I'd like us to build a benchtop dispenser with two screw pumps. It mixes two-part glue and lays it as a ring on a round part that turns under the nozzle. The buyers are small and mid-size loudspeaker factories. They change jobs several times a shift, so one setter has to manage that at the bench. They also compare prices, so this is a middle-priced machine. Count on 200 a year.

Parts are up to 180 mm across and 3 kg, with a steel underside and a 12 mm hole in its middle. Some aren't magnetised yet. Rings are 40 to 160 mm across, on joints 25 to 90 mm above the underside. The nozzle comes in from outside, 15 degrees off upright, and the setter can trim that by 5 degrees either way. The part turns at up to 60 rpm, and afterwards the nozzle rises at least 80 mm off the joint. The glues are epoxies and methacrylates, and people clean with ketones. Ratios run from 1:1 to 10:1, held within 5%, with at least 7 ml a minute from either pump. Glue arrives from the customer's pressure tanks through 8 mm tube, and we supply the regulated air for those.

With plugs and cables it must fit in 600 mm width, 900 mm depth and 950 mm height. Two people lift it, so 40 kg at most, and a 40 N shove at the top mustn't tip it. There's 230 V, of which we may take 100 W, and shop air at 6 bar. If someone hits the stop, or the air fails, the head stays where it is. We have our own welding, sheet metal, turning and milling, and local firms for castings, plastics, rubber, plating, heat treatment, grinding, extrusions and circuit boards.

---

**Turn the part, set the rest by hand**

Every bead is a ring, so one turning axis draws it. A nozzle on a gantry would need two coordinated drives, each with 160 mm of travel, to draw the same circle. I turn the part and drive only three other things: the lift and the two pumps. Ring radius, lean and height change with the job, not with the part, so they get hand settings with locks. Motors on those three would save the setter a minute and add three drives to the price.

The turntable has to start a 3 kg disc of 180 mm. Its inertia is ½ × 3 × 0.09² = 0.012 kg m², and reaching 60 rpm in 0.7 s takes 0.11 N m. A 0.55 N m stepper through a 16 to 60 tooth belt gives about 1.0 N m at half its holding torque. The weak link is the grip on the part. Three magnets of about 10 N plus the part's 29 N, at 28 mm radius and a friction of 0.15, hold 0.25 N m. That is why the start is ramped. The centre pin is 11.8 mm for only 2 mm and then tapers, so the part can't wedge on its 12 mm hole.

The spindle runs in two 6804 bearings 19 mm apart. If the nozzle comes down on a part at 80 mm radius with the lift's 173 N and the head's 40 N of weight, they see at most 213 × 80 / 19 = 900 N each, well inside the 2.3 kN or so that this size carries standing still.

**A column that leans**

The nozzle must come in at 15 degrees. I could lean only the head, but then the lift would move across the nozzle's direction and the tip would sweep sideways into the joint. So the whole column leans and the lift runs along it. The column pivots on a 10 mm pin between two cheeks, and an M8 clamping lever 44 mm above the pin locks it. About 70 N on the 78 mm lever gives 3.5 kN of clamp. Two faces at 0.15 friction then hold 46 N m, against 173 N × 0.1765 m = 31 N m if the nozzle hits something solid.

The cheeks are screwed to the sides of a dovetail saddle with 100 mm of travel on a Tr12x2 screw, 2 mm a turn and self-locking. Round rods would be held only at their ends; the dovetail lies on the plate over its whole length. It is 7 mm high, and set screws on a brass gib take up its wear.

For the lift I compare a motor and screw with an air cylinder. Only the two ends matter, and shop air is there. A 20 mm bore at 5.5 bar pushes 173 N down and pulls 145 N up, against about 40 N for a head that I allow 4 kg. Its 100 mm stroke ends on its own caps. The height screw moves the whole cylinder through 101 mm, so the lower end is the setting. With 85 mm, the ends of the trim would miss: the highest joint would be 87 mm at 10 degrees, and the lowest 35 mm at 20 degrees. Two size 15 rails carry both slides. A blocked nozzle loads the four lift blocks with 173 × 117.5 / 43 = 470 N per pair, against a rating of 4.61 kN a block.

The height lock squeezes a 2 mm ear and the lips of a T-slot in the column against a sliding nut. The ear gives sideways, so the ball guides don't carry the clamping force.

**Two pumps in 60 mm**

A plain auger slips more as the mixer's back pressure rises, and that ruins a 10:1 ratio. A progressive-cavity pump delivers a volume per turn. With a 5 mm rotor section, 0.5 mm eccentricity and a 12 mm stator pitch, the nominal volume is 4 × 0.5 × 5 × 12 = 120 mm³. The stator's slot is 0.3 mm tight, which leaves (26.7 − 19.6) × 12 = 85 mm³, or about 10 ml a minute at 120 rpm. The squeeze on its flange takes a little more. Each pump has its own motor with encoder, so the ratio is a number on the screen.

The rotor's centre orbits while its drive shaft doesn't. Two universal joints would sit in the glue and trap it. A flexible shank, 2.2 mm thick and 47 mm long, does the same with no moving joint. Bending is at most 3 × 200,000 × 2.2 × 0.5 / 47² = 300 MPa, and shear at the 0.7 N m limit is 335 MPa. Together that is √(300² + 3 × 335²) = 650 MPa, and 420 stainless hardened to 50 HRC yields at about 1,350 MPa. But the bending goes through two full cycles a turn, and its fatigue life isn't shown. That has to be worked out with the fillets and the running torque; a longer shank would lower the bending.

Methacrylates and ketones swell ordinary fluorocarbon rubber, and swelling would close these small cavities. The stators are therefore FFKM, transfer moulded. It is a costly rubber, but each stator is only 12 mm across and under 25 mm long, with a 21 mm flange, and that flange is also the seal between the blocks. The glue blocks are anodised aluminium. The manifold is stainless, since mixers are fitted and removed there every day. A and B leave it by separate sockets and meet only inside the throw-away mixer, so mixed glue cures in the mixer and not in the machine.

**Making it at 200 a year**

That volume pays for no casting or extrusion tools. Column, arm, saddle and blocks are milled from bar, round parts are turned, and panels are laser cut and folded. The shapes follow from that: flat blocks, bores from opposite faces, square bends. The stator is the one piece that needs a mould. Motors, rails, lead screws, bearings, valves, screen and power supply are bought.

The base is 12 mm stainless plate, laser cut, and weighs 17.5 kg. Aluminium would save 11.5 kg, but the push that tips the machine would fall to about 35 N at best, below the brief.

**Cables, air and stopping**

Pump cables loop from the motor tubes, run down behind the column and cross to a controller on a post. The stepper's and sensor's cables run under the plate. The six plugs at the controller each fit only their own socket there. The stop button opens two relays in series on the 24 V drive rail and vents the lift's supply and the tanks. A double check valve on the column shuts both ends of the cylinder once its lines are empty, which holds the head when shop air fails. At a stop it can come too late: the 5/2 lift valve has one coil, springs back and can drive the head the other way until the air is out. A 5/3 valve whose middle position vents both lines has to replace it. One regulator for the tanks is fitted, on a panel with room for three.

**Assembly and service**

The plate gets its legs first, then turntable, slide and column. The head is built on the bench and goes onto the arm with two dowels and two M4 screws. To change a stator, one undoes four M3 screws from below and winds the stator block off while the rotors turn. The belt guard drops clear of the belt after four screws.

**Against the brief**

- Rings 40 to 160 mm: met at 15 degrees. Radii of 19 to 93 mm can be set at every height.
- Joints 25 to 90 mm: met at 15 degrees, where the range is 8 to 105 mm, and at 20 degrees, where the bottom is 24 mm. At 10 degrees the top is 91 mm, which leaves 1 mm for the nozzle's gap and all tolerances. That end stays open; it needs a longer column and height screw, with the rails set higher.
- Trim of 5 degrees: met, the range is 0 to 25.
- Part of 180 mm: met, with 34 mm to the slide's end block.
- 3 kg at 60 rpm: met by calculation; the magnets' grip is to be tested.
- Rise of 80 mm: met, 94 mm upward at 20 degrees.
- 7 ml a minute and 5% on the ratio: to be tested by weighing.
- Glues and ketones: FFKM is chosen for them; to be tested with each customer's glue. The inlet elbows are brass and PBT with seals of unstated rubber, and a type made for these glues has to be found.
- 8 mm glue tube and regulated air for the tanks: met; one regulator gives both tanks the same pressure.
- Job changes by one setter: radius, lean and height need no tools, but they have no scales yet, and each needs one. The time is to be tested.
- Size: met. It is 505 mm wide and 742 mm deep over the plugs, about 820 with cables and hoses. It is 767 mm high with the height slide raised, about 835 with the cable loops.
- Mass: met, estimated at 33 kg.
- 40 N shove: I estimate the centre of mass 127 mm inside the right feet, so 33 × 9.81 × 127 / 767 = 54 N. To be tested.
- 100 W: met, about 72 W at the supply's output and 85 W from the mains.
- Head stays on stop or air failure: open for a stop until the lift valve is changed; then both are to be tested. The check valve shuts both ends of the cylinder, but the trapped air can give a little in mid-stroke.
- Price: not costed; parts and hours at 200 a year have to be added up and compared with rival machines.

Weak spots remain. There is no relief valve or pressure sensor. If a mixer cures shut, the motor's torque limit is far too high to protect the seals, and only slip in the stator limits the pressure. The ports for sensors are there, but plugged. A blocked outlet could burst and spray glue, so both ports need a pressure sensor that stops the pumps. Its limit has to be worked out from the mixer and seals. The turntable has no encoder, only one index signal a turn. The head comes down with up to 213 N and has no guard, so hand protection still has to be settled before sale. The nozzle's path needs a guard with a safety switch that keeps the head still while it is open. Its circuit has to be worked out so that loading a part doesn't vent the tanks each time.

The model that follows doesn't have the guard, the pressure sensors or the 5/3 valve yet. All must be in and tested before release.

design.py (build123d, millimetres) builds the pieces and their assembly, and ends with product, the parts list, where each made piece names the folder of its shop programs. Its other words: bodies: what moves as one, the first standing still; joins: how the copies of a body hold; joints: a tree, each at 0 in the pose drawn; stops: copies that meet at the end of a range; couples: gears, screws, belts and cables; cables: drawn only; order: each copy with the way it comes from, and how far; show: about six seconds of the product at work; yearly: how many are made in a year; spec: the ratings, loads, sizes and flows of such a product; drives: what moves each axis; tools: tool points with their payload; unit: two parts of one bought reducer or screw. Part 1 of 5:

FILE: design.py
"""Benchtop AB screw dispenser: two progressive-cavity pumps on a tilting column lay a ring of two-part glue on a turning part."""

import math
from functools import cache

from build123d import *


UP, DOWN, RIGHT, LEFT, BACK, FRONT = (0, 0, 1), (0, 0, -1), (1, 0, 0), (-1, 0, 0), (0, 1, 0), (0, -1, 0)
LOW, HIGH = (Align.CENTER, Align.CENTER, Align.MIN), (Align.CENTER, Align.CENTER, Align.MAX)
SIDES = (-1, 1)

# ---- Fits and threads
PLAY = 0.04  # running and slip fits; comes off the shaft
TIGHT, JOURNAL = 0.01, 0.006  # dowels; journals k5. The bearings' standing outer rings slip into H7 seats
END_FLOAT = 0.1
DOWEL_D, DOWEL_L, DOWEL_IN = 4, 10, 6  # pressed so deep into one piece, a slip fit in the other
BUSH_FIT = 0.03  # sintered bushes are r7
LEAD_IN = 0.4
G18 = 9.728  # G1/8, ISO 228
PITCH = {2.5: 0.45, 3: 0.5, 4: 0.7, 5: 0.8, 6: 1, 8: 1.25, G18: 0.907, 12: 1}
CLEAR = {2.5: 2.9, 3: 3.4, 4: 4.5, 5: 5.5, 6: 6.6, 8: 9}
CAP_HEAD = {2.5: 4.5, 3: 5.5, 4: 7, 5: 8.5, 6: 10}  # ISO 4762
BUTTON_HEAD = {2.5: (4.7, 1.3), 3: (5.7, 1.65), 4: (7.6, 2.2), 5: (9.5, 2.75), 6: (10.5, 3.3)}  # ISO 7380
COUNTERBORE = {2.5: 5, 3: 6, 4: 8, 5: 10, 6: 11}
CLINCH = (4.2, 6.3, 1.5)  # M3: shank, body, height

# ---- Base plate and legs; the turntable's axis is the origin
LEG_D, LEG_H, FOOT_H = 28, 66, 12
PLATE_T = 12
PLATE_Z = FOOT_H + LEG_H
DECK = PLATE_Z + PLATE_T
TONGUE_W, WING_W, NOSE_CHAMFER = 160, 440, 10
NOSE_Y, WAIST_Y, WING_Y = -160, 75, 340
REAR_Y = 505
LEG_SPOTS = [(s * 65, -133) for s in SIDES] + [(s * 200, 484) for s in SIDES]  # the rear pair stands under the wings' corners
TOOL_HOLES = [(s * x, y) for x, y in ((54, -145), (115, 184)) for s in SIDES]
CABLE_HOLE, CABLE_HOLE_D = (40, 470), 22
PLATE_CLIPS = [(28, 200), (47, 390)]
KNOB_WINDOW, KNOB_WINDOW_Y = (78, 56, 10), 395  # room for fingers under the radius knob

# ---- Turntable
TABLE_BEARING = (20, 32, 7)  # 6804
HOUSING_SPIGOT_D, HOUSING_SPIGOT_L, HOUSING_FLANGE_D, HOUSING_FLANGE_T = 44, 11, 72, 10
HOUSING_BOSS_D, HOUSING_H, HOUSING_LIP_D, HOUSING_PCD = 48, 20, 29, 60
BEARING_CAP_T, BEARING_CAP_PCD = 3, 40
LOWER_BEARING_Z, UPPER_BEARING_Z = -8, 11  # from the plate's top, as the following heights
NEST_D, NEST_Z, NEST_H, NEST_SKIRT_D, NEST_SKIRT_H, NEST_SEAT_Z, NEST_SCREW_Z = 76, 12, 24, 52, 12, 32, 28
CENTRE_PIN_D, CENTRE_PIN_TOP, CENTRE_PIN_TIP = 12, 48, 9
CENTRE_PIN_PLAY, CENTRE_PIN_LAND = 0.2, 2  # the land's diagonal is less than the work's bore, so that it can't wedge
NEST_MAGNET, NEST_POCKET, NEST_MAGNET_PCD = (8, 3), (10, 3.2), 56  # three, about 10 N each
SPINDLE_END_D, SPINDLE_END_Z, SPINDLE_COLLAR_D, FLAT_DEPTH = 10, -40, 23.5, 0.5
PULLEY_Z = 52  # from the bench
PULLEY_HUB_L, PULLEY_FLANGE_T, PULLEY_FACE = 7.5, 1.2, 10.3
PULLEY_L = PULLEY_HUB_L + 2 * PULLEY_FLANGE_T + PULLEY_FACE
WHEEL_TEETH, PINION_TEETH = 60, 16
MOTOR_Y = 90.5  # centres of a 300 mm belt
MOTOR_PLATE, MOTOR_POST_L, MOTOR_POST_PITCH, BELT_TAKE_UP = (96, 64, 5), 25, (78, 40), 4
FLAG_R, FLAG_W, THIN_SHEET = 36, 8, 2
SENSOR_Y, SENSOR_BRACKET, SENSOR_FOOT_PITCH = -50, (30, 26, 40), 16
GUARD_W, GUARD_Y, GUARD_H, GUARD_T, GUARD_POST_L = 108, (-43, 131), 37.5, 1.5, 40
GUARD_WINDOW, GUARD_SLOT, GUARD_POSTS = (90, 63, 3), 10, [(s * 42, y) for y in (-28, 45) for s in SIDES]

# ---- Radius slide
SLIDE_W, SLIDE_T, SLIDE_Y, SLIDE_L = 75, 6, 136, 210
DOVETAIL_W, DOVETAIL_H, DOVETAIL_ANGLE, GIB_T = 28, 7, 60, 3.5
DOVETAIL_RUN = DOVETAIL_H / math.tan(math.radians(DOVETAIL_ANGLE))
SLIDE_SCREWS = [(s * 31, y) for y in (20, SLIDE_L / 2, SLIDE_L - 20) for s in SIDES]
SADDLE_W, SADDLE_L, SADDLE_H, SADDLE_Y = 50, 110, 31, 158
GIB_SCREWS_Y, GIB_LOCK_Y, GIB_SCREW_Z = (10, 55, 100), 30, 3.6
GIB_DIMPLE_X = -14.2  # floor of the dimples
FEED_Z, FEED_D, FEED_LEAD, FEED_JOURNAL, FEED_NUT = 24.5, 12, 2, 8, (18, 24)  # Tr12x2, over the plate's top
FEED_FLOAT = 1  # room at the front shoulder: the rear block alone locates the screw
FEED_WASHER, FEED_END_PLAY = (8.1, 15, 0.5), 0.1  # the knob is set against a feeler on this thrust washer, and locked on the flat
END_BLOCK_T, END_EAR_H, END_BOSS, END_SCREW_X = 12, 14, (34, 37), 28
END_DOWEL_Z = 6.5
RADIUS_KNOB_D, RADIUS_KNOB_L = 42, 36
RADIUS_RANGE = (SLIDE_Y - SADDLE_Y, SLIDE_Y + SLIDE_L - SADDLE_Y - SADDLE_L)

# ---- Tilt; places on the cheeks and the column count from the pivot
PIVOT_Y, PIVOT_Z, PIVOT_D = 201, 146, 10
TILT, TILT_MAX = 15, 25
LOCK_R, LOCK_SLOT, LOCK_EASE, LEVER_ANGLE = 44, 8.5, 0.25, 35  # the slot ends so many degrees early, for its play
CHEEK_T = 10
CHEEK_CORNERS = [(-18, -42, 2), (62, -42, 2), (62, 22, 10), (30, 58, 10), (-18, 58, 10)]
CHEEK_SCREWS = [(-4, -30), (46, -30)]
CHEEK_DOWELS = [(6, -30), (56, -30)]

# ---- Column, height slide and lift
COLUMN_W, COLUMN_D, COLUMN_TOP = 50, 36, 450
CHANNEL_W, CHANNEL_D, CHANNEL_Z = 16, 24, 70
SIDE_GROOVE = (6, 1.5)
T_SLOT, T_SLOT_LIP, T_SLOT_Z, SLOT_NUT = (11, 4.5), 3, 286, (10, 12, 3.5)  # under the right groove, for the height lock
RAIL_X, RAIL_LAND_H, RAIL_LAND_Z = 16.5, 1.5, (54, 446)  # both rails lie against the land between them
RAIL_STOP, RAIL_STOP_SCREW_X = (50, 16, 10), 12
CAP_T, CAP_OVERHANG, CAP_SCREW_Y = 8, 11, 10.5
COLUMN_CLIPS_Z, HOSE_CLIP_Z, CHECK_AT = (130, 400), 160, (10, 255)
HEIGHT_Y, HEIGHT_D, HEIGHT_LEAD, HEIGHT_JOURNAL, HEIGHT_NUT_D, HEIGHT_DROP = -3, 8, 2, 5, 12, 22  # Tr8x2, whose core is 5.5
HEIGHT_BUSH_D, HEIGHT_CLIP, M5_WASHER = 9, (4, 9, 0.7), (5.3, 10, 1)  # DIN 6799 and ISO 7089
HEIGHT_CLIP_Z = CAP_T + 2 + M5_WASHER[2]  # from the column's top
HEIGHT_KNOB_D, HEIGHT_KNOB_L = 20, 36
SLIDER_W, SLIDER_T = 66, 10  # carriage and height plate
CARRIAGE_Z, CARRIAGE_L, CARRIAGE_BLOCKS = 199, 86, (21.5, 64.5)  # a finger's room stays under the bracket
BRACKET_Z, BRACKET_T, BRACKET_SCREW_X, TONGUE_T, EAR_T = 312, 14, 20, 15, 2
EAR_X, WING_SCREW_Z = COLUMN_W / 2 + EAR_T, 7
HEIGHT_PLATE_L, HEIGHT_BLOCK = 46, 24
CYLINDER_Y, LUG_R = -59, 17
REED_Z = (-30, -130)  # from the cylinder's shoulder
ARM_Z, ARM_H, ARM_FLANGE_T, ARM_FOOT_W = 207, 47, 8, 56
ARM_WEB, ARM_WINDOW = 26, (64, 27, 8)
ARM_SCREWS = [(s * 21, z) for z in (10, 37) for s in SIDES]

# ---- Head; heights count from the stator block's underside
HEAD_Y, HEAD_Z = -176.5, 157
HEAD_W, HEAD_D, PUMP_X, HEAD_EDGE = 60, 29, 15.5, 1
STATOR_BLOCK_H, PUMP_BLOCK_H, BEARING_HOUSING_H, COUPLING_HOUSING_H = 40, 62, 33, 16
BEARING_HOUSING_Z = STATOR_BLOCK_H + PUMP_BLOCK_H
COUPLING_HOUSING_Z = BEARING_HOUSING_Z + BEARING_HOUSING_H
TUBE_Z = COUPLING_HOUSING_Z + COUPLING_HOUSING_H
TUBE_D, TUBE_BORE, TUBE_L, TUBE_CAP_H = 26, 23, 145, 6
TUBE_SEAT, TUBE_SPIGOT, CAP_SPIGOT, TUBE_CAP_SCREW = 23.6, 6, 10, 7  # bored in both ends
WINDOW = (16, 8, 3.5)
INLET_Z, BLEED_Z, SENSOR_PORT_Z, MOUNT_Z = 77, 57, 9, (72, 87)
BLEED_KNOB_D, BLEED_KNOB_H, BLEED_STUD_L, BLEED_WASHER = 16, 6, 8, (6.4, 12, 1.6)
HEAD_DOWEL_X, HEAD_DOWEL_Z, STACK_DOWEL_Y, STACK_SPIGOT = 8, 80, 9, (24, 2)
VENT_X, VENT_Z, VENT_WASHER = 18.5, 95.5, (4.3, 9, 0.8)  # at the back, at the very top of each chamber
PORT_THREAD_L, PORT_DEPTH = 8.5, 13.5
UPPER_TIES = [(a * 11.4, b * 11.4) for a in SIDES for b in SIDES]  # round each pump
LOWER_TIES, LOWER_TIE_Z = [(a * 26, b * 10.5) for a in SIDES for b in SIDES], 18
MANIFOLD, MANIFOLD_SCREWS = (50, 22, 7), [(a * 21, b * 6.5) for a in SIDES for b in SIDES]
NOSE_D, NOSE_L, OUTLET_X, OUTLET_D, GLUE_WAY, CROSS_Z = 11, 5, 2.4, 2, 2.5, 3
OUTLET_SOCKET = (3.6, 3.5)  # one for each of the mixer's two spigots
WAY_RING, WAY_RING_SEAT = (3, 1), (5.2, 0.8)  # O-rings, squeezed by a fifth
LOCK_PLATE, LOCK_SCREWS = (32, 22, 4), [(-9.5, -7), (9.5, 7)]
MIXER_L, MIXER_COLLAR, MIXER_EARS, MIXER_HEAD_T, MIXER_NECK = 88, (14, 16), (18, 6, 1.8), 3, (8.4, 12)
TRACK_R, TRACK_DEPTH, RAMP_ANGLES, RAMP_RISE, RAMP_R, RAMP_W = 9.4, 2, (-75, -25), 0.5, 7.8, 3  # the bayonet; angles count from the locked ear
# Pump inside: 4 x eccentricity x section x stator pitch = 0.12 ml a turn
ROTOR_D, ECCENTRICITY, STATOR_PITCH, STATOR_GRIP = 5, 0.5, 12, 0.3
STATOR_D, STATOR_L, STATOR_FLANGE_D, STATOR_FLANGE_T, STATOR_SQUEEZE, STATOR_PIN_R = 12, 24, 21, 3, 0.6, 8
STATOR_Z = STATOR_BLOCK_H - STATOR_L
ROTOR_L, ROTOR_NECK_D, ROTOR_HEAD_D, ROTOR_SOCKET_L, ROTOR_PIN_D = 25, 3.8, 5, 6.5, 2
FLEX_D, FLEX_Z, FLEX_FILLET = 2.2, (27.5, 74.5), 2  # the rotor's flexible shank, from its tip
CHAMBER_D, CARRIER_D, CARRIER_H, CARRIER_PILOT, O_RING, O_RING_SEAT = 10, 20, 7, 3.5, (17, 1.5), (17.6, 2)
SEAL, DRAIN_D, DRAIN_Z, DRAIN_GROOVE_D, DRAIN_ROOM = (8, 12, 3), 3, 3, 17, (14, 1)
PUMP_BEARING, PUMP_COLLAR = (8, 16, 5), (10.4, 5)  # 688
PUMP_BEARINGS_Z = (CARRIER_H, CARRIER_H + PUMP_BEARING[2] + PUMP_COLLAR[1])  # from the bearing housing's underside, as the following
SHAFT_Z, ROTOR_PIN_Z, STUB_D, STUB_Z, HUB_Z, HUB_RECESS = -9, -6, 4, 25, 25, (16, 11)
HUB_D, HUB_L, JAW_L = 14, 7, 8
GEAR_D, GEAR_BOSS, GEAR_PCD, GEAR_L, GEAR_SHAFT_L = 22, (12, 2), 17, 108, 15
COUPLING_ROOM, GEAR_SCREW_Z = (17, 15), 15.8
ROTOR_EYE_Z = BEARING_HOUSING_Z + ROTOR_PIN_Z - STATOR_Z
ROTOR_TOP = ROTOR_EYE_Z + 3.3

# ---- Controller; places count from the middle of its lower front edge
CASE_AT, CASE_W, CASE_H, CASE_D, CASE_T, CASE_R = (205, 290, 346), 156, 162, 236, 1.5, 15
CASE_LIP, CASE_RETURN, CASE_RETURN_Z = 20, 18, (26, 142)  # lips of the floor, and returns of the front and rear walls
HOOD_SCREWS = [(y, 12) for y in (32, CASE_D / 2, CASE_D - 32)] + [(y, 130) for y in (10.5, CASE_D - 10.5)]
SCREEN_Z, SCREEN_BEZEL, SCREEN_GLASS, SCREEN_CUT, SCREEN_SCREWS = 104, (128, 84, 3), (95, 54), (106, 66), (118, 74)
KEY_Z, KEY_PITCH, KEY_D, TOGGLE_D = 33, 28, 12, 6
KEYS_X, TOGGLES_X = [k * KEY_PITCH for k in (-2, -1)], [k * KEY_PITCH for k in (0, 1, 2)]
STOP_AT = (0, 160)
SUPPLY_Y, BOARD_Y, BOARD, BOARD_HOLES, BOARD_POST_L = 84, 183, (120, 84, 1.6), (110, 74), 14
BOARD_PLUGS = {"pump A": (-40, 14), "pump B": (-16, 14), "stepper": (3, 14), "index": (-44, 30), "reeds": (-28, 30), "valve": (-12, 30),
               "supply": (53, -20), "stop": (20, -36), "screen": (-38, -36), "keys": (-12, -36), "reset": (5.5, -36)}
INLET_AT, EARTH_AT = (32, 105), (32, 55)  # on the rear wall, clear of the board's screws
SOCKETS = [(x, z) for z in (88, 58) for x in (-52, -29, -6)]
SOCKET_PINS = {"Pump A": 6, "Pump B": 7, "Stepper": 4, "Index": 2, "Reed": 5, "Valve": 3}  # no plug fits another's socket
VENT, REAR_VENTS, FLOOR_VENTS = (28, 3), [(x, 116 + 8 * k) for x in (-42, -6) for k in range(4)], [(x, y) for x in (-36, 0, 36) for y in (16, 24)]
POST_AT, POST_D, POST_WALL = (176, 470), 25, 2
POST_FLANGE_D, POST_FLANGE_T, POST_HUB_D, POST_HUB_H, POST_PCD, POST_FLOOR, POST_SCREW_Z = 60, 8, 38, 38, 48, 4, 22
POST_WAY, FLOOR_HOLE, DECK_HOLE = 20, 14, 12  # for the plate's earth wire
DOUBLER, DOUBLER_SCREWS = (142, 96, 6), (130, 46)  # under the board
HOOD_EARTH_AT, DECK_EARTH_AT = (30, 205), (POST_AT[0], 415)
POST_L = CASE_AT[2] - DECK - 2 * POST_FLOOR

# ---- Air panels; places count from the middle of the lower front edge
PANEL_T, PANEL_FOOT, PANEL_SCREW_Y = 3, 24, 16
PANEL_AT, PANEL_W, PANEL_H, PANEL_R, PANEL_SCREW_X = (155.5, 415), 122, 220, 10, 45
STATIONS_Z, REGULATOR_X, REGULATOR_HOLE, GAUGE_X, STEM_HOLE = (52, 116, 180), -30, 33, 31, 10
BULKHEAD_D, BULKHEAD_L, STEM_SEAL = 14, 6.5, (10, 13.5, 1)  # M14x1, and a DIN 7603 ring
AIR_PLATE_AT, AIR_PLATE_W, AIR_PLATE_H = (-136, 440), 140, 207
FILTER_AT, FILTER_STAND, FILTER_BODY, FILTER_SCREW_PITCH = (-38, 130), 28, 40, 24
PRESSURES, GAUGE_TURN = (5.5, 2), 27  # bar for the lift and the tanks; degrees a bar
VALVE_AT, SLIDE_VALVE_AT, AIR_PLATE_LIP = (19, 132), (-44, 23), 36
DUMP_AT = (8, 50)


# ---- Sketch and hole features

def on(point, way=UP, x=None):
    """The place at a point whose z looks along way."""
    return Location(Plane(point, x_dir=x or (BACK if abs(way[0]) > 0.9 else RIGHT), z_dir=way))


def circle_of(pcd, count, z=0, start=45):
    return [(pcd / 2 * math.cos(a), pcd / 2 * math.sin(a), z) for a in (math.radians(start + 360 * k / count) for k in range(count))]


def corners_of(width, depth):
    return [(a * width / 2, b * depth / 2) for a in SIDES for b in SIDES]


def outline(corners, plane=Plane.XY):
    """A face through (x, y) or (x, y, corner radius)."""
    face = Face(Wire.make_polygon([c[:2] for c in corners]))
    for corner in corners:
        if len(corner) > 2:
            face = face.fillet_2d(corner[2], [v for v in face.vertices() if math.dist((v.X, v.Y), corner[:2]) < 1e-6])
    return plane * face


def mirrored(corners):
    return [*corners, *[(-c[0], *c[1:]) for c in corners[::-1]]]


def half_section(*corners):
    """The face that is revolved about z, through (diameter, z) or (diameter, z, chamfer)."""
    spots, points = [Vector(c[0] / 2, 0, c[1]) for c in corners], []
    for k, (corner, spot) in enumerate(zip(corners, spots)):
        near = (spots[k - 1], spots[(k + 1) % len(spots)])
        points += [spot + (n - spot).normalized() * corner[2] for n in near] if len(corner) > 2 else [spot]
    return Face(Wire.make_polygon(points))


HOLES = []


def core_of(m):
    return round((m - PITCH[m]) * 20) / 20


def hole(kind, points, way, section, **sizes):
    HOLES.append(dict(kind=kind, points=list(points), way=way, **sizes))
    tool = Solid.revolve(half_section((0, 0), *section), 360, Axis.Z)
    add([on(p, way) * tool for p in points], mode=Mode.SUBTRACT)


def point_of(d, depth):
    """The end that a 140 degree drill leaves."""
    return [(d, -depth), (0, -depth - d / 2 * math.tan(math.radians(20)))]


def drill(points, way, d, depth, blind=False):
    hole("drill", points, way, [(d, 0), *(point_of(d, depth) if blind else [(d, -depth), (0, -depth)])], d=d, depth=depth, blind=blind)


def tap(points, way, m, depth, core=None, blind=True):
    """A thread of that depth, in a core hole that goes on to core."""
    core = core or depth + 2 * PITCH[m] * blind
    below = [(core_of(m), -depth), *point_of(core_of(m), core)] if blind else [(0, -depth)]
    hole("tap", points, way, [(m, 0), (m, -depth), *below], d=m, depth=depth, core=core, blind=blind)


def recess(points, way, d, depth):
    hole("recess", points, way, [(d, 0), (d, -depth), (0, -depth)], d=d, depth=depth)


def countersink(points, way, d):
    hole("sink", points, way, [(d, 0), (0, -d / 2)], d=d)


def seat(points, way, d, depth, blind=True):
    """A bore of H7 with its lead-in."""
    hole("seat", points, way, [(d + 2 * LEAD_IN, 0), (d, -LEAD_IN), (d, -depth), (0, -depth)], d=d, depth=depth, blind=blind)


def dowel_hole(points, way, d, depth):
    """Reamed to depth, in a hole drilled a little deeper."""
    hole("dowel", points, way, [(d, 0), (d, -depth), (d - 0.2, -depth), *point_of(d - 0.2, depth + 1)], d=d, depth=depth, blind=True)


def dowel_seat(points, way):
    dowel_hole(points, way, DOWEL_D, DOWEL_IN)


def dowel_slip(points, way, depth=DOWEL_L - DOWEL_IN + 0.5):
    dowel_hole(points, way, DOWEL_D + PLAY, depth)


def counterbored(points, way, m, depth, sunk=None):
    drill(points, way, CLEAR[m], depth)
    recess(points, way, COUNTERBORE[m], sunk or m + 0.5)


def block(x, y, z, mode=Mode.ADD):
    """A box between two values on each axis."""
    with Locations((sum(x) / 2, sum(y) / 2, sum(z) / 2)):
        Box(x[1] - x[0], y[1] - y[0], z[1] - z[0], mode=mode)


def rod(d, start, way, length, mode=Mode.ADD):
    with Locations(on(start, way)):
        Cylinder(d / 2, length, align=LOW, mode=mode)


def hexagon(flats, z):
    return Plane.XY.offset(z) * Face(Wire.make_polygon(circle_of(flats / math.cos(math.pi / 6), 6, start=0)))


# ---- Standard parts

@cache
def screw(head, m, length):
    """cap: ISO 4762, button: ISO 7380, sunk: ISO 10642, set: ISO 4026, stud: threaded rod."""
    shank, key = [(0, -length), (m, -length, 0.12 * m)], {2.5: 2, 3: 2.5, 4: 3, 5: 4, 6: 5}[m]
    if head == "cap":
        top, section = m, [(m, 0), (CAP_HEAD[m], 0), (CAP_HEAD[m], m, 0.1 * m)]
    elif head == "button":
        (d, top), key = BUTTON_HEAD[m], 0.63 * m
        section = [(m, 0), (d, 0), (d, 0.15 * top), (0.91 * d, 0.4 * top), (0.72 * d, 0.76 * top), (0.76 * m, top)]
    elif head == "sunk":
        top, key, section = 0, 0.63 * m, [(m, -0.62 * m), (2.24 * m, 0)]
    else:
        top, key, section = 0, m / 2, [(m, 0)]
    with BuildPart() as part:
        revolve(half_section(*shank, *section, (0, top)), Axis.Z)
        if head != "stud":
            extrude(hexagon(key, top), 0.4 * m, dir=DOWN, mode=Mode.SUBTRACT)
    return part.part


@cache
def ring(bore, d, length):
    """Washers, nuts of lead screws and sleeves."""
    with BuildPart() as part:
        revolve(half_section((bore, 0), (d, 0), (d, length), (bore, length)), Axis.Z)
    return part.part


def bearing_land(bore, d, width, gap=0):
    """The inner ring's outside, with the groove in which the balls run."""
    land, deep, middle = bore + 0.32 * (d - bore) + gap, 0.08 * (d - bore), width / 2
    return [(land, middle - 1.5 * deep), (land - 2 * deep, middle - deep), (land - 2 * deep, middle + deep), (land, middle + 1.5 * deep)]


def inner_ring(bore, d, width):
    race = bearing_land(bore, d, width)
    with BuildPart() as part:
        revolve(half_section((bore, 0, 0.25), (race[0][0], 0), *race, (race[0][0], width), (bore, width, 0.25)), Axis.Z)
    return part.part


def outer_ring(bore, d, width):
    """With its balls and seals, which stand back from the faces."""
    race, land = bearing_land(bore, d, width, 0.1), d - 0.3 * (d - bore)
    with BuildPart() as part:
        revolve(half_section((race[0][0], 0.3), (land, 0.3), (land, 0), (d, 0, 0.25), (d, width, 0.25), (land, width), (land, width - 0.3), (race[0][0], width - 0.3), *race[::-1]), Axis.Z)
    return part.part


@cache
def nut(m, flats, height):
    with BuildPart() as part:
        extrude(hexagon(flats, 0), height, dir=UP)
        rod(m, (0, 0, 0), UP, height, Mode.SUBTRACT)
    return part.part


@cache
def make_clinch_nut():
    shank, d, height = CLINCH
    with BuildPart() as part:
        revolve(half_section((3, -0.9), (shank, -0.9), (shank, 0), (d, 0), (d, height), (3, height)), Axis.Z)
    return part.part


def clinch_stud(length):
    with BuildPart() as part:  # M4; its head lies flush in the sheet
        revolve(half_section((0, 0), (4, 0), (4, length, 0.48), (0, length)), Axis.Z)
    return part.part


def flanged_bush(bore, d, length, flange_d):
    """The flange stands on z = 0 and is 2 of the length."""
    with BuildPart() as part:
        revolve(half_section((bore, 2 - length, 0.4), (d, 2 - length, 0.4), (d, 0), (flange_d, 0), (flange_d, 2, 0.4), (bore, 2, 0.4)), Axis.Z)
    return part.part


def e_clip(groove, d, thick):
    gap, lip = 0.41 * groove, 0.62 * groove
    with BuildPart() as part:  # DIN 6799
        revolve(half_section((groove, 0), (d, 0), (d, thick), (groove, thick)), Axis.Z)
        extrude(outline([(0, -gap), (0.38 * groove, -gap), (d / 2, -lip), (d / 2, lip), (0.38 * groove, gap), (0, gap)]), thick, dir=UP, mode=Mode.SUBTRACT)
    return part.part


@cache
def dowel(d=DOWEL_D, length=DOWEL_L):
    with BuildPart() as part:  # ISO 2338, m6
        revolve(half_section((0, 0), (d + TIGHT, 0, d / 10), (d + TIGHT, length, d / 10), (0, length)), Axis.Z)
    return part.part


def o_ring(bore, cord):
    with BuildPart() as part:
        Torus((bore + cord) / 2, cord / 2)
    return part.part


def make_foot():
    with BuildPart() as part:  # rubber, with its washer moulded in
        revolve(half_section((5.3, 0), (25, 0), (21, -FOOT_H, 1.5), (11, -FOOT_H), (11, -3.4), (5.3, -3.4)), Axis.Z)
    return part.part


def standoff(length):
    with BuildPart() as part:  # hexagon standoff M5, hanging from z = 0
        extrude(hexagon(8, 0), length, dir=DOWN)
        rod(5, (0, 0, 0), UP, 6)
        rod(5, (0, 0, -length), UP, 10, Mode.SUBTRACT)
    return part.part


CLIP_REACH, CLIP_BORE = 13, 15


def make_cable_clip():
    with BuildPart() as part:  # nylon P-clip; the cables run along y
        block((-5, CLIP_REACH), (-5, 5), (0, 2))
        rod(CLIP_BORE + 2, (CLIP_REACH, -5, CLIP_BORE / 2 + 1), BACK, 10)
        rod(CLIP_BORE, (CLIP_REACH, -5, CLIP_BORE / 2 + 1), BACK, 10, Mode.SUBTRACT)
        rod(4.3, (0, 0, 0), UP, 2, Mode.SUBTRACT)
    return part.part


def grommet(d, panel):
    with BuildPart() as part:  # rubber; the panel lies under z = 0
        revolve(half_section((d - 4, -panel - 2, 0.4), (d + 4, -panel - 2, 0.8), (d + 4, -panel), (d, -panel), (d, 0), (d + 4, 0), (d + 4, 2, 0.8), (d - 4, 2, 0.4)), Axis.Z)
    return part.part


def timing_pulley(teeth, flange_d, hub_d, bore, m):
    """HTD 3M, with a set screw's thread along x."""
    tip = teeth * 3 / math.pi - 0.76
    with BuildPart() as part:
        revolve(half_section((bore, 0), (hub_d, 0), (hub_d, PULLEY_HUB_L), (flange_d, PULLEY_HUB_L), (flange_d, PULLEY_HUB_L + PULLEY_FLANGE_T), (tip, PULLEY_HUB_L + PULLEY_FLANGE_T),
                             (tip, PULLEY_L - PULLEY_FLANGE_T), (flange_d, PULLEY_L - PULLEY_FLANGE_T), (flange_d, PULLEY_L), (bore, PULLEY_L)), Axis.Z)
        with BuildSketch(Plane.XY.offset(PULLEY_HUB_L + PULLEY_FLANGE_T)):
            with PolarLocations(tip / 2 - 0.25, teeth):
                Circle(1.03)
        extrude(amount=PULLEY_FACE, mode=Mode.SUBTRACT)
        rod(m, (0, 0, PULLEY_HUB_L / 2), RIGHT, hub_d, Mode.SUBTRACT)
    return part.part


def make_index_sensor():
    with BuildPart() as part:  # M8x1 barrel; the face is at z = 0
        revolve(half_section((0, 0), (8, 0, 0.3), (8, -30), (5, -34), (0, -34)), Axis.Z)
    return part.part


def make_feed_screw():
    end = SLIDE_L + END_BLOCK_T  # along z from the slide's front end; bought with its ends machined
    with BuildPart() as part:
        revolve(half_section((0, -END_BLOCK_T + 1), (FEED_JOURNAL - PLAY, -END_BLOCK_T + 1, 0.5), (FEED_JOURNAL - PLAY, 2 + FEED_FLOAT), (FEED_D, 2 + FEED_FLOAT), (FEED_D, SLIDE_L - 2 - PLAY),
                             (FEED_JOURNAL - PLAY, SLIDE_L - 2 - PLAY), (FEED_JOURNAL - PLAY, end + 17, 0.5), (0, end + 17)), Axis.Z)
        block((FEED_JOURNAL / 2 - FLAT_DEPTH, 5), (-4, 4), (end + 2, end + 17), Mode.SUBTRACT)
    return part.part


HEIGHT_FOOT_Z = BRACKET_Z - 2 - HEIGHT_DROP - COLUMN_TOP


def make_height_screw():
    """From the column's top. It hangs on a clip in its groove; a washer and nut on its M5 foot are the lower stop."""
    low, top, journal, (groove, _, thick) = HEIGHT_FOOT_Z, CAP_T + 22, HEIGHT_JOURNAL - PLAY, HEIGHT_CLIP
    under, over = HEIGHT_CLIP_Z - 0.05, HEIGHT_CLIP_Z + thick
    with BuildPart() as part:
        revolve(half_section((0, low - 8), (5, low - 8, 0.5), (5, low), (HEIGHT_D, low), (HEIGHT_D, -PLAY), (journal, -PLAY), (journal, under), (groove, under), (groove, over), (journal, over), (journal, top, 0.5), (0, top)), Axis.Z)
        block((HEIGHT_JOURNAL / 2 - FLAT_DEPTH, 4), (-3, 3), (CAP_T + 8, top), Mode.SUBTRACT)
    return part.part


def make_slot_nut():
    with BuildPart() as part:  # M5, for a slot of 6
        Box(*SLOT_NUT, align=HIGH)
        chamfer(part.edges().filter_by(Axis.Z), 1)
        rod(5, (0, 0, 0), DOWN, SLOT_NUT[2], Mode.SUBTRACT)
    return part.part


def make_port_plug():
    with BuildPart() as part:  # its pin fills the port up to the glue's way, as a sensor would
        add(screw("button", 6, 8))
        rod(core_of(6) - 0.1, (0, 0, -8), DOWN, HEAD_D / 2 - GLUE_WAY / 2 - 7)
    return part.part


def make_shaft_seal():
    bore, d, width = SEAL
    with BuildPart() as part:  # a PTFE jacket, open toward the glue; the spring inside it spreads both lips
        revolve(half_section((bore - PLAY, 0.6), (bore + 0.4, 0), (bore + 1.1, 0), (bore + 1.1, 2), (d - 1.1, 2), (d - 1.1, 0), (d + PLAY, 0), (d + PLAY, width, 0.2), (bore + 0.2, width), (bore + 0.2, 1.4)), Axis.Z)
    return part.part


def make_bleed_screw():
    with BuildPart() as part:  # stainless M6 with a knurled acetal knob
        revolve(half_section((0, -BLEED_STUD_L), (6, -BLEED_STUD_L, 0.6), (6, 0), (BLEED_KNOB_D, 0, 0.4), (BLEED_KNOB_D, BLEED_KNOB_H, 1.2), (0, BLEED_KNOB_H)), Axis.Z)
    return part.part


FLOATING_L = 38


def make_floating_joint():
    with BuildPart() as part:  # M8 both ends; the stud's shoulder is at z = 0
        revolve(half_section((0, -10), (8, -10, 0.7), (8, 0), (13, 0), (13, 5), (20, 5, 1), (20, 24, 1), (0, 24)), Axis.Z)
        extrude(hexagon(13, 24), FLOATING_L - 24, dir=UP)
        rod(8, (0, 0, FLOATING_L), DOWN, 12, Mode.SUBTRACT)
    return part.part


REED_D, REED_L, REED_R = 7, 22, 15


def make_reed_switch():
    with BuildPart() as part:  # lies on the cylinder's barrel
        rod(REED_D, (0, REED_R, -REED_L / 2), UP, REED_L)
        block((-REED_D / 2, REED_D / 2), (0, REED_R), (-REED_L / 2, REED_L / 2))
        rod(CYL_TUBE, (0, 0, -REED_L / 2), UP, REED_L, Mode.SUBTRACT)
    return part.part


def make_reed_band():
    with BuildPart() as part:
        extrude(Face(loop(CYL_TUBE / 2 + 0.5, REED_D / 2 + 0.5, REED_R), [loop(CYL_TUBE / 2, REED_D / 2, REED_R)]), 4, both=True)
    return part.part


def make_gear_motor():
    with BuildPart() as part:  # gear, motor and encoder stand on z = 0; the shaft points down
        revolve(half_section((STUB_D + 0.1, -GEAR_BOSS[1]), (GEAR_BOSS[0] - PLAY, -GEAR_BOSS[1], 0.3), (GEAR_BOSS[0] - PLAY, 0), (GEAR_D, 0, 0.3), (GEAR_D, 36), (GEAR_D - 0.4, 36), (GEAR_D - 0.4, 92),
                             (GEAR_D - 1, 92), (GEAR_D - 1, GEAR_L, 1), (0, GEAR_L), (0, 8), (STUB_D + 0.1, 8)), Axis.Z)
        for spot in circle_of(GEAR_PCD, 4):
            rod(2.5, spot, UP, 5, Mode.SUBTRACT)
    return part.part


def make_gear_shaft():
    with BuildPart() as part:
        revolve(half_section((0, -GEAR_SHAFT_L), (STUB_D - 0.01, -GEAR_SHAFT_L, 0.3), (STUB_D - 0.01, 7.9), (0, 7.9)), Axis.Z)
        block((-2, 2), (STUB_D / 2 - FLAT_DEPTH, 3), (-GEAR_SHAFT_L, -GEAR_SHAFT_L + 8), Mode.SUBTRACT)
    return part.part


def sectors(inner, start, span, count, z):
    """Faces between inner and the coupling's rim."""
    def at(r, angle):
        return (r * math.cos(math.radians(angle)), r * math.sin(math.radians(angle)), z)
    turns = [start + 360 * k / count for k in range(count)]
    return [Face(Wire([Edge.make_line(at(inner, a - span / 2), at(HUB_D / 2, a - span / 2)), Edge.make_three_point_arc(at(HUB_D / 2, a - span / 2), at(HUB_D / 2, a), at(HUB_D / 2, a + span / 2)),
                       Edge.make_line(at(HUB_D / 2, a + span / 2), at(inner, a + span / 2)), Edge.make_three_point_arc(at(inner, a + span / 2), at(inner, a), at(inner, a - span / 2))])) for a in turns]


def make_coupling_hub():
    with BuildPart() as part:  # two jaws up, a set screw's thread along y
        revolve(half_section((STUB_D, 0), (HUB_D, 0), (HUB_D, HUB_L), (STUB_D, HUB_L)), Axis.Z)
        extrude(sectors(3.5, 45, 45, 2, HUB_L), JAW_L - 1, dir=UP)
        rod(3, (0, 0, HUB_L / 2), BACK, HUB_D, Mode.SUBTRACT)
    return part.part


def make_coupling_star():
    with BuildPart() as part:
        rod(6.8, (0, 0, 0), UP, JAW_L)
        extrude(sectors(3, 0, 45, 4, 0), JAW_L, dir=UP)
    return part.part


NIPPLE_L = 18


def make_inlet_nipple():
    with BuildPart() as part:  # G1/8, male below and female above
        extrude(hexagon(13, 0), NIPPLE_L, dir=UP)
        rod(G18, (0, 0, 0), DOWN, 6)
        rod(G18, (0, 0, NIPPLE_L), DOWN, 8, Mode.SUBTRACT)
        rod(5.6, (0, 0, -6), UP, NIPPLE_L, Mode.SUBTRACT)
    return part.part


FITTING_AXIS, FITTING_REACH, FITTING_H = 14, 21, 17


@cache
def air_fitting(kind):
    """Push-in fittings G1/8 for 6 mm tube: straight, or with the tube along x: elbow, tee, throttle, bulkhead (an elbow whose neck passes a panel and takes a stem)."""
    with BuildPart() as part:
        extrude(hexagon(17 if kind == "bulkhead" else 13, 0), 6 if kind == "bulkhead" else 5, dir=UP)
        if kind == "bulkhead":
            rod(BULKHEAD_D, (0, 0, 0), DOWN, BULKHEAD_L)
        else:
            rod(G18, (0, 0, 0), DOWN, 5)
        rod(12, (0, 0, 0), UP, FITTING_H if kind == "straight" else FITTING_AXIS + 6)
        mouths = {"straight": [], "tee": [RIGHT, LEFT]}.get(kind, [RIGHT])
        for way in mouths:
            rod(11.5, (0, 0, FITTING_AXIS), way, FITTING_REACH)
        for way in mouths:
            rod(6.2, (0, 0, FITTING_AXIS), way, FITTING_REACH, Mode.SUBTRACT)
        if kind == "throttle":
            rod(8, (0, 0, FITTING_AXIS + 6), UP, 6)
        if kind == "bulkhead":
            rod(G18, (0, 0, -BULKHEAD_L), UP, 10, Mode.SUBTRACT)
        rod(6.2 if kind == "straight" else 4.5, (0, 0, -5), UP, 5 + (FITTING_H if kind == "straight" else FITTING_AXIS), Mode.SUBTRACT)
    return part.part


DUMP_BODY, DUMP_COIL, DUMP_INLET_X, DUMP_OUTLET_X, DUMP_HOLES = (44, 27, 26), (26, 24, 22), -12, 12, [(-2, -9), (-2, 9)]
DUMP_PORTS = [((DUMP_INLET_X, DUMP_BODY[1] / 2, DUMP_BODY[2] / 2), BACK), ((DUMP_OUTLET_X, 0, DUMP_BODY[2]), UP), ((DUMP_INLET_X, -DUMP_BODY[1] / 2, DUMP_BODY[2] / 2), FRONT)]  # inlet, outlet, exhaust
DUMP_LEAD = (DUMP_BODY[0] / 2 + DUMP_COIL[0], 0, DUMP_BODY[2] / 2)


def make_dump_valve():
    with BuildPart() as part:  # it lies on z = 0
        Box(*DUMP_BODY, align=LOW)
        fillet(part.edges().filter_by(Axis.X), 1)
        for point, way in DUMP_PORTS:
            rod(G18, Vector(point) - Vector(way) * 8, way, 8, Mode.SUBTRACT)
        for point in DUMP_HOLES:
            rod(CLEAR[3], (*point, 0), UP, DUMP_BODY[2], Mode.SUBTRACT)
    return part.part


def make_dump_coil():
    with BuildPart() as part:
        with Locations(DUMP_LEAD):
            Box(*DUMP_COIL, align=(Align.MAX, Align.CENTER, Align.CENTER))
        chamfer(part.edges().filter_by(Axis.X), 1.5)
        rod(8, DUMP_LEAD, RIGHT, 6)
        rod(3.6, DUMP_LEAD, RIGHT, 6, Mode.SUBTRACT)
    return part.part


CHECK_BODY, CHECK_WAY_X, CHECK_COLLAR, CHECK_SCREW_Y = (28, 44, 16), 8, 4, 14


def make_check_valve():
    reach = CHECK_BODY[1] / 2 + CHECK_COLLAR
    with BuildPart() as part:  # two ways along y, each opened by the other's pressure; push-in ports
        Box(*CHECK_BODY, align=LOW)
        chamfer(part.edges().filter_by(Axis.Y), 1)
        for s in SIDES:
            rod(11, (s * CHECK_WAY_X, -reach, CHECK_BODY[2] / 2), BACK, 2 * reach)
            rod(6.2, (s * CHECK_WAY_X, -reach, CHECK_BODY[2] / 2), BACK, 2 * reach, Mode.SUBTRACT)
            rod(CLEAR[4], (0, s * CHECK_SCREW_Y, 0), UP, CHECK_BODY[2], Mode.SUBTRACT)
    return part.part


def make_silencer():
    with BuildPart() as part:
        revolve(half_section((0, -5), (G18, -5, 0.5), (G18, 0), (11, 0), (11, 4), (8, 20, 1), (0, 20)), Axis.Z)
        extrude(hexagon(12, 0), 4, dir=UP)
    return part.part


def make_filter_body():
    half = FILTER_BODY / 2  # filter regulator; the origin is where its ports' axes meet
    with BuildPart() as part:
        Box(FILTER_BODY, FILTER_BODY, FILTER_BODY)
        chamfer(part.edges().filter_by(Axis.Z), 5)
        block((-half + 3, half - 3), (half - 5, FILTER_STAND), (-8, 8))
        revolve(half_section((0, half), (34, half), (34, 34), (29, 34), (31, 38), (29, 73, 2), (0, 73)), Axis.Z)
        with Locations((0, 0, 58)):
            with PolarLocations(16, 12):
                Cylinder(1.8, 30, mode=Mode.SUBTRACT)
        rod(34, (0, 0, -half), UP, 7, Mode.SUBTRACT)
        rod(10, (0, 0, 7 - half), DOWN, 12)
        for way in (LEFT, RIGHT, FRONT):
            rod(G18, Vector(way) * (half - 11), way, 11, Mode.SUBTRACT)
        for s in SIDES:
            rod(4, (s * FILTER_SCREW_PITCH / 2, FILTER_STAND, 0), FRONT, 8, Mode.SUBTRACT)
    return part.part


def make_filter_bowl():
    top = -FILTER_BODY / 2
    with BuildPart() as part:
        revolve(half_section((30, top + 6), (34, top + 6), (34, top), (37, top), (37, top - 62, 8), (10, top - 62), (10, top - 76, 1), (0, top - 76), (0, top - 60), (33, top - 60, 7), (33, top - 3), (30, top)), Axis.Z)
    return part.part


REGULATOR_DEPTH, REGULATOR_PORTS_Z = 36, (9, 27)


def make_regulator():
    with BuildPart() as part:  # its shoulder seats behind the panel on z = 0; inlet and outlet look to -y, the gauge port to +x
        block((-20, 20), (-20, 20), (-REGULATOR_DEPTH, 0))
        chamfer(part.edges().filter_by(Axis.Z), 4)
        revolve(half_section((0, 0), (32, 0), (32, 11), (28, 11), (27, 34, 2), (0, 34)), Axis.Z)
        with Locations((0, 0, 24)):
            with PolarLocations(14.8, 12):
                Cylinder(1.8, 20, mode=Mode.SUBTRACT)
        for z in REGULATOR_PORTS_Z:
            rod(G18, (0, -20, -z), BACK, 8, Mode.SUBTRACT)
        rod(G18, (20, 0, -REGULATOR_DEPTH / 2), LEFT, 8, Mode.SUBTRACT)
    return part.part


SLIDE_VALVE_H = 62


def make_slide_valve():
    with BuildPart() as part:  # G1/8 stem below z = 0, push-in outlet on top
        revolve(half_section((4.5, -8), (G18, -8, 0.5), (G18, 0), (14, 0), (14, 46), (11, 50), (11, SLIDE_VALVE_H), (6.2, SLIDE_VALVE_H), (6.2, 46), (4.5, 46)), Axis.Z)
        extrude([Face(hexagon(16, z).outer_wire(), [Plane.XY.offset(z) * Wire.make_circle(6)]) for z in (0, 39)], 6, dir=UP)
    return part.part


def make_slide_valve_sleeve():
    with BuildPart() as part:
        revolve(half_section((14, 6), (26, 6, 1), (26, 13), (24, 14), (24, 31), (26, 32), (26, 39, 1), (14, 39)), Axis.Z)
    return part.part


def make_mixer_collar():
    """The bayonet ring turns on the mixer and draws its head against the nose; the manifold's underside is at z = 0."""
    (d, low), (span, wide, thick), (neck, waist), shoulder = MIXER_COLLAR, MIXER_EARS, MIXER_NECK, NOSE_L + MIXER_HEAD_T
    top = thick - TRACK_DEPTH - PLAY  # the ramps spring its ears by the play
    with BuildPart() as part:
        rod(span, (0, 0, top), DOWN, thick)
        block((-span, span), (-wide / 2, wide / 2), (-low, 0), Mode.INTERSECT)
        revolve(half_section((0, top), (d, top), (d, 5 - low), (9, -low), (0, -low)), Axis.Z)
        revolve(half_section((0, 0), (NOSE_D + 0.1, 0), (NOSE_D + 0.1, -shoulder), (neck + 0.3, -shoulder), (neck + 0.3, -waist), (6.7, -low), (0, -low)), Axis.Z, mode=Mode.SUBTRACT)
    return part.part


def make_mixer_tube():
    """A and B enter by a spigot each, and a wall keeps them apart down to the first element: 0.15 ml a side, five times the suck-back."""
    top, (neck, waist), (spigot, deep), shoulder = -MIXER_COLLAR[1], MIXER_NECK, OUTLET_SOCKET, NOSE_L + MIXER_HEAD_T
    with BuildPart() as part:
        revolve(half_section((0, -NOSE_L), (NOSE_D - 0.1, -NOSE_L), (NOSE_D - 0.1, -shoulder), (neck, -shoulder), (neck, -waist), (6.4, top), (6.4, 14 - MIXER_L), (2, -MIXER_L),
                             (1.2, -MIXER_L), (4.6, 14 - MIXER_L), (4.6, top), (6.9, -waist), (6.9, 1 - shoulder), (0, 1 - shoulder)), Axis.Z)
        extrude(outline(mirrored([(2.6, top - 2.2), (2.6, top), (3.7, -waist), (3.7, 1.5 - shoulder)]), Plane.YZ), 0.4, both=True)
        for s in SIDES:
            rod(spigot + PLAY, (s * OUTLET_X, 0, -NOSE_L), UP, deep - 0.2)
            rod(OUTLET_D, (s * OUTLET_X, 0, -shoulder), UP, shoulder, Mode.SUBTRACT)
        chamfer(part.edges().group_by(Axis.Z)[-1], 0.25)
        for k in range(8):  # the elements, each across the one before
            with Locations(Location((0, 0, top - 5 - 6.5 * k), (0, 0, 90 * k))):
                Box(5, 0.6, 6)
    return part.part


PLUG_TOP, BOOT_TOP = 24, 56


def make_socket(pins):
    with BuildPart() as part:  # GX12; the flange stands on z = 0, with M12x1 on both sides
        revolve(half_section((0, -11), (7, -11), (7, -8), (12, -8, 0.4), (12, 0), (15, 0), (15, 2), (12, 2), (12, 9, 0.4), (9.6, 9), (9.6, 3), (0, 3)), Axis.Z)
        block((-0.8, 0.8), (4, 5), (3, 9))  # the key
        for point in circle_of(5.4, pins - (pins > 5), 3, 0) + [(0, 0, 3)] * (pins > 5):
            rod(1, point, UP, 5)
    return part.part


@cache
def make_plug():
    with BuildPart() as part:
        revolve(half_section((0, 9), (12, 9), (12, 2.5), (15, 2.5, 0.4), (15, 12, 0.4), (13, 12), (13, PLUG_TOP, 1), (9, PLUG_TOP), (9, PLUG_TOP + 5), (7.2, PLUG_TOP + 5), (7.2, PLUG_TOP), (0, PLUG_TOP)), Axis.Z)
    return part.part


def make_plug_boot():
    with BuildPart() as part:  # stretched by 7% over the plug's neck
        revolve(half_section((7.2, PLUG_TOP + 5), (8.4, PLUG_TOP + 5), (8.4, PLUG_TOP), (12, PLUG_TOP), (11, PLUG_TOP + 12), (9, BOOT_TOP), (7.2, BOOT_TOP)), Axis.Z)
    return part.part


def make_screen():
    with BuildPart() as part:  # the bezel's back seats on z = 0
        Box(*SCREEN_BEZEL, align=LOW)
        fillet(part.edges().filter_by(Axis.Z), 2)
        Box(SCREEN_CUT[0] - 1, SCREEN_CUT[1] - 1, 18, align=HIGH)
        with Locations((0, 0, SCREEN_BEZEL[2])):
            Box(*SCREEN_GLASS, 1.5, align=HIGH, mode=Mode.SUBTRACT)
        spots = [(x, y, SCREEN_BEZEL[2]) for x, y in corners_of(*SCREEN_SCREWS)]
        drill(spots, UP, CLEAR[3], SCREEN_BEZEL[2])
        countersink(spots, UP, 6.72)
    return part.part


def make_screen_glass():
    with BuildPart() as part:
        with Locations((0, 0, SCREEN_BEZEL[2] - 1.5)):
            Box(*SCREEN_GLASS, 1, align=LOW)
    return part.part


def make_key():
    with BuildPart() as part:  # 12 mm push button; its head seats on z = 0
        revolve(half_section((0, -18), (10, -18), (10, -12), (KEY_D, -12), (KEY_D, 0), (14, 0), (14, 1.5, 0.6), (9.4, 1.5), (9.4, 0.8), (9, 0.8), (9, 1.8, 0.2), (0, 1.8)), Axis.Z)
        for s in SIDES:
            block((s * 2.5 - 0.25, s * 2.5 + 0.25), (-1, 1), (-23, -18))
    return part.part


def make_toggle():
    with BuildPart() as part:  # its case seats behind the panel on z = 0
        Box(7.9, 13.2, 9.7, align=HIGH)
        rod(TOGGLE_D, (0, 0, 0), UP, 9)
        with Locations((0, 0, 9)):
            Cone(1, 1.5, 10.5, align=LOW)
        for y in (-4.7, 0, 4.7):
            block((-1, 1), (y - 0.4, y + 0.4), (-13.9, -9.7))
    return part.part


# ---- The work: a 6.5 inch loudspeaker chassis with its magnet; z = 0 is its underside
YOKE_T, FERRITE_T, TOP_PLATE_T = 4, 17, 5
BASKET_Z = YOKE_T + FERRITE_T + TOP_PLATE_T


def make_speaker_yoke():
    with BuildPart() as part:
        revolve(half_section((CENTRE_PIN_D, 0), (82, 0, 1), (82, YOKE_T), (25, YOKE_T), (25, BASKET_Z), (CENTRE_PIN_D, BASKET_Z)), Axis.Z)
    return part.part


def make_speaker_basket():
    wall = [(32, 0), (84, 0), (110, 11), (117, 13), (122, 31), (138, 38), (142, 41), (165, 41), (165, 45)]
    inside = [(163, 45), (163, 42), (141, 42), (137, 39), (120, 31.5), (115, 14), (109, 12), (83.5, 1), (32, 1)]
    with BuildPart() as part:
        revolve(half_section(*wall, *inside), Axis.Z)
        for k in range(5):
            with BuildSketch(Plane.XZ.rotated((0, 0, 22 + 72 * k)).offset(45)):
                with Locations((0, 22)):
                    RectangleRounded(48, 14, 4)
            extrude(amount=20, mode=Mode.SUBTRACT)
        drill(circle_of(154, 4, 42), UP, 4.5, 1)
    return part.part


def loop(big, small, centres):
    """The line round two radii, at the origin and along y."""
    a = math.asin((big - small) / centres)
    p, q = (big * math.cos(a), big * math.sin(a)), (small * math.cos(a), centres + small * math.sin(a))
    left_p, left_q = (-p[0], p[1]), (-q[0], q[1])
    return Wire([Edge.make_line(p, q), Edge.make_three_point_arc(q, (0, centres + small), left_q), Edge.make_line(left_q, left_p), Edge.make_three_point_arc(left_p, (0, -big), p)])


def make_belt():
    """HTD 3M, 9 wide and 300 long; drawn as its back, without teeth."""
    big, small = (teeth * 3 / (2 * math.pi) for teeth in (WHEEL_TEETH, PINION_TEETH))
    with BuildPart() as part:
        extrude(Face(loop(big + 0.9, small + 0.9, MOTOR_Y), [loop(big - 0.38, small - 0.38, MOTOR_Y)]), 4.5, both=True)
    return part.part


# ---- Catalogue units

# NEMA 23 stepper
MOTOR_S = 56.4  # side of the square flange

MOTOR_L = 41  # body length behind the flange's face
MOTOR_P = 47.14  # pitch of the four screw holes
MOTOR_HOLE = 5.1  # screw hole: thread's diameter (NEMA 8 to 17, tapped) or through hole (23, 34)
MOTOR_DEEP = 5  # depth of the screw hole
MOTOR_PILOT = 38.1  # centring boss's diameter
MOTOR_PH = 1.6  # centring boss's height
MOTOR_D = 6.35  # shaft diameter
MOTOR_SL = 21  # shaft's length from the flange's face
MOTOR_FLAT = 5.85  # from the flat, or the keyway's floor, to the shaft's far side; equal to D if round
MOTOR_CUT = 6.35  # width of the flat or keyway
MOTOR_CL = 15  # length of the flat or keyway from the shaft's end
MOTOR_FRONT = 5  # front end cap's thickness
MOTOR_REAR = 14  # rear end cap's thickness
MOTOR_CH = 4  # chamfer of the four corners
MOTOR_HEAD = 4.8  # room cut in the corners for screw heads, radius; 0 if the holes are tapped
MOTOR_WIRE = 1.5  # lead's outer diameter


def motor_helper(top, tall):
    """A length of the body behind the flange, with room for the screw heads."""
    with BuildPart() as block:
        with Locations((0, 0, top - tall / 2)):
            Box(MOTOR_S, MOTOR_S, tall)
        chamfer(block.edges().filter_by(Axis.Z), MOTOR_CH)
        if MOTOR_HEAD:
            for a in (45, 135, 225, 315):
                with Locations(Location((0, 0, 0), (0, 0, a)) * Location((MOTOR_P * 0.7071, 0, top - tall / 2))):
                    Cylinder(MOTOR_HEAD, tall, mode=Mode.SUBTRACT)
                    Box(MOTOR_S, 2 * MOTOR_HEAD, tall, align=(Align.MIN, Align.CENTER, Align.CENTER), mode=Mode.SUBTRACT)
    return block.part


def make_motor_caps():
    with BuildPart() as caps:
        with Locations((0, 0, -MOTOR_FRONT / 2)):
            Box(MOTOR_S, MOTOR_S, MOTOR_FRONT)
        chamfer(caps.edges().filter_by(Axis.Z), MOTOR_CH)
        with Locations((0, 0, MOTOR_PH / 2)):
            Cylinder(MOTOR_PILOT / 2, MOTOR_PH)
        with Locations((0, 0, MOTOR_PH)):
            Hole(MOTOR_D / 2 + 0.1, MOTOR_PH + MOTOR_FRONT - 1)
            CounterBoreHole(MOTOR_D / 2 + 0.1, MOTOR_D * 0.9, 0.6, MOTOR_PH + 1)  # shallow recess in front of the bearing
        with Locations(*[(x, y, 0) for x in (-MOTOR_P / 2, MOTOR_P / 2) for y in (-MOTOR_P / 2, MOTOR_P / 2)]):
            Hole(MOTOR_HOLE / 2, MOTOR_DEEP)
        add(motor_helper(MOTOR_REAR - MOTOR_L, MOTOR_REAR))
        with Locations((0, -MOTOR_S / 2, MOTOR_REAR * 0.6 - MOTOR_L)):
            Box(4 * MOTOR_WIRE + 1.5, 4, MOTOR_WIRE + 1.5, mode=Mode.SUBTRACT)  # where the leads come out
        if not MOTOR_HEAD:
            with Locations(*[(x, y, -MOTOR_L + 0.6) for x in (-MOTOR_P / 2, MOTOR_P / 2) for y in (-MOTOR_P / 2, MOTOR_P / 2)]):
                Cylinder((MOTOR_S - MOTOR_P) / 4, 1.2, mode=Mode.SUBTRACT)  # the case screws' heads lie in these
    return caps.part


def make_motor_stator():
    return motor_helper(-MOTOR_FRONT, MOTOR_L - MOTOR_FRONT - MOTOR_REAR)


def make_motor_shaft():
    low = 1.2 - MOTOR_FRONT
    with BuildPart() as shaft:
        with Locations((0, 0, (MOTOR_SL + low) / 2)):
            Cylinder(MOTOR_D / 2, MOTOR_SL - low)
        chamfer(shaft.edges().group_by(Axis.Z)[-1], 0.06 * MOTOR_D)
        if MOTOR_FLAT < MOTOR_D:
            with Locations((0, MOTOR_FLAT - MOTOR_D / 2, MOTOR_SL - MOTOR_CL / 2)):
                Box(MOTOR_CUT, MOTOR_D, MOTOR_CL, align=(Align.CENTER, Align.MIN, Align.CENTER), mode=Mode.SUBTRACT)
    return shaft.part


# Miniature rail, size 15
RAIL_L = 400  # rail length; cut to order
RAIL_WR = 15  # rail width
RAIL_HR = 10  # rail height
RAIL_WAIST = 12.6  # rail width between the ball tracks
RAIL_PITCH = 40  # rail holes' pitch
RAIL_END = 6  # least distance from a rail hole to the rail's end
RAIL_HOLE = 3.5  # rail's screw hole
RAIL_HEAD = 6  # counterbore diameter
RAIL_SINK = 4.5  # counterbore depth
RAIL_H = 16  # height from the rail's underside to the carriage's top
RAIL_GAP = 4  # carriage's height above the rail's underside
RAIL_W = 32  # carriage width
RAIL_BODY = 32  # carriage width below the flange; W where it has none
RAIL_FLANGE = 5  # flange thickness
RAIL_LC = 42.1  # carriage length over its end caps
RAIL_LB = 26.7  # length of its steel block
RAIL_BX = 20  # carriage holes' pitch along the rail
RAIL_BY = 25  # carriage holes' pitch across
RAIL_TH = 3  # carriage holes' thread
RAIL_DEEP = 4  # carriage holes' thread depth


def rail_helper(length, play):  # the rail's section, grown by the play, drawn along x
    w, n, h = RAIL_WR / 2 + play, RAIL_WAIST / 2 + play, RAIL_HR
    with BuildPart() as bar:
        with BuildSketch(Plane.YZ):
            with BuildLine():
                Polyline((0, -play), (w, -play), (w, h * 0.45), (n, h * 0.58), (n, h * 0.68), (w, h * 0.8), (w, h * 0.95 + play), (w - h * 0.05, h + play), (0, h + play), close=True)
            make_face()
            mirror(about=Plane.YZ)
        extrude(amount=length / 2, both=True)
    return bar.part


def make_rail_rail():
    count = int((RAIL_L - 2 * RAIL_END) // RAIL_PITCH) + 1
    with BuildPart() as rail:
        add(rail_helper(RAIL_L, 0))
        with Locations((0, 0, RAIL_HR)):
            with GridLocations(RAIL_PITCH, 1, count, 1):
                CounterBoreHole(RAIL_HOLE / 2, RAIL_HEAD / 2, RAIL_SINK)
    return rail.part


def make_rail_carriage():
    with BuildPart() as carriage:
        with Locations((0, 0, RAIL_H)):
            Box(RAIL_LB, RAIL_BODY, RAIL_H - RAIL_GAP, align=(Align.CENTER, Align.CENTER, Align.MAX))
            Box(RAIL_LB, RAIL_W, RAIL_FLANGE, align=(Align.CENTER, Align.CENTER, Align.MAX))
        chamfer(carriage.edges().filter_by(Axis.X).group_by(Axis.Z)[-1], RAIL_H * 0.02)
        with Locations((0, 0, RAIL_GAP)):  # the plastic end caps, a little smaller than the block
            Box(RAIL_LC, RAIL_BODY * 0.97, (RAIL_H - RAIL_GAP) * 0.95, align=(Align.CENTER, Align.CENTER, Align.MIN))
        with Locations((RAIL_LC / 2 - RAIL_H * 0.04, 0, RAIL_GAP), (RAIL_H * 0.04 - RAIL_LC / 2, 0, RAIL_GAP)):  # the line between cap and end seal
            Box(0.3, RAIL_W, RAIL_H, align=(Align.CENTER, Align.CENTER, Align.MIN), mode=Mode.SUBTRACT)
            Box(0.3, RAIL_BODY * 0.94, (RAIL_H - RAIL_GAP) * 0.92, align=(Align.CENTER, Align.CENTER, Align.MIN))
        add(rail_helper(RAIL_LC, 0.15), mode=Mode.SUBTRACT)
        with Locations((0, 0, RAIL_H - RAIL_DEEP / 2)):
            with GridLocations(RAIL_BX, RAIL_BY, 2, 2):
                Cylinder(RAIL_TH / 2, RAIL_DEEP, mode=Mode.SUBTRACT)
    return carriage.part


# Air cylinder 20 x 100, ISO 6432
CYL_BORE = 20  # piston diameter
CYL_STROKE = 100  # stroke
CYL_TUBE = 21.3  # barrel diameter
CYL_D = 27  # end caps' diameter
CYL_CAP = 16  # end caps' length
CYL_BE = 22  # nose thread
CYL_BP = 1.5  # its pitch
CYL_BF = 20  # its length
CYL_ROD = 8  # rod diameter
CYL_WF = 24  # shoulder to the rod's thread, drawn in
CYL_KK = 8  # rod thread
CYL_PITCH = 1.25  # its pitch
CYL_AM = 20  # its length
CYL_SW = 7  # rod's spanner flats
CYL_PIVOT = 171  # shoulder to the rear pivot, with the stroke
CYL_EW = 16  # rear eye's width
CYL_CD = 8  # rear pivot's hole
CYL_EYE = 11  # rear eye's radius
CYL_PORT = 9.73  # port thread's outside diameter
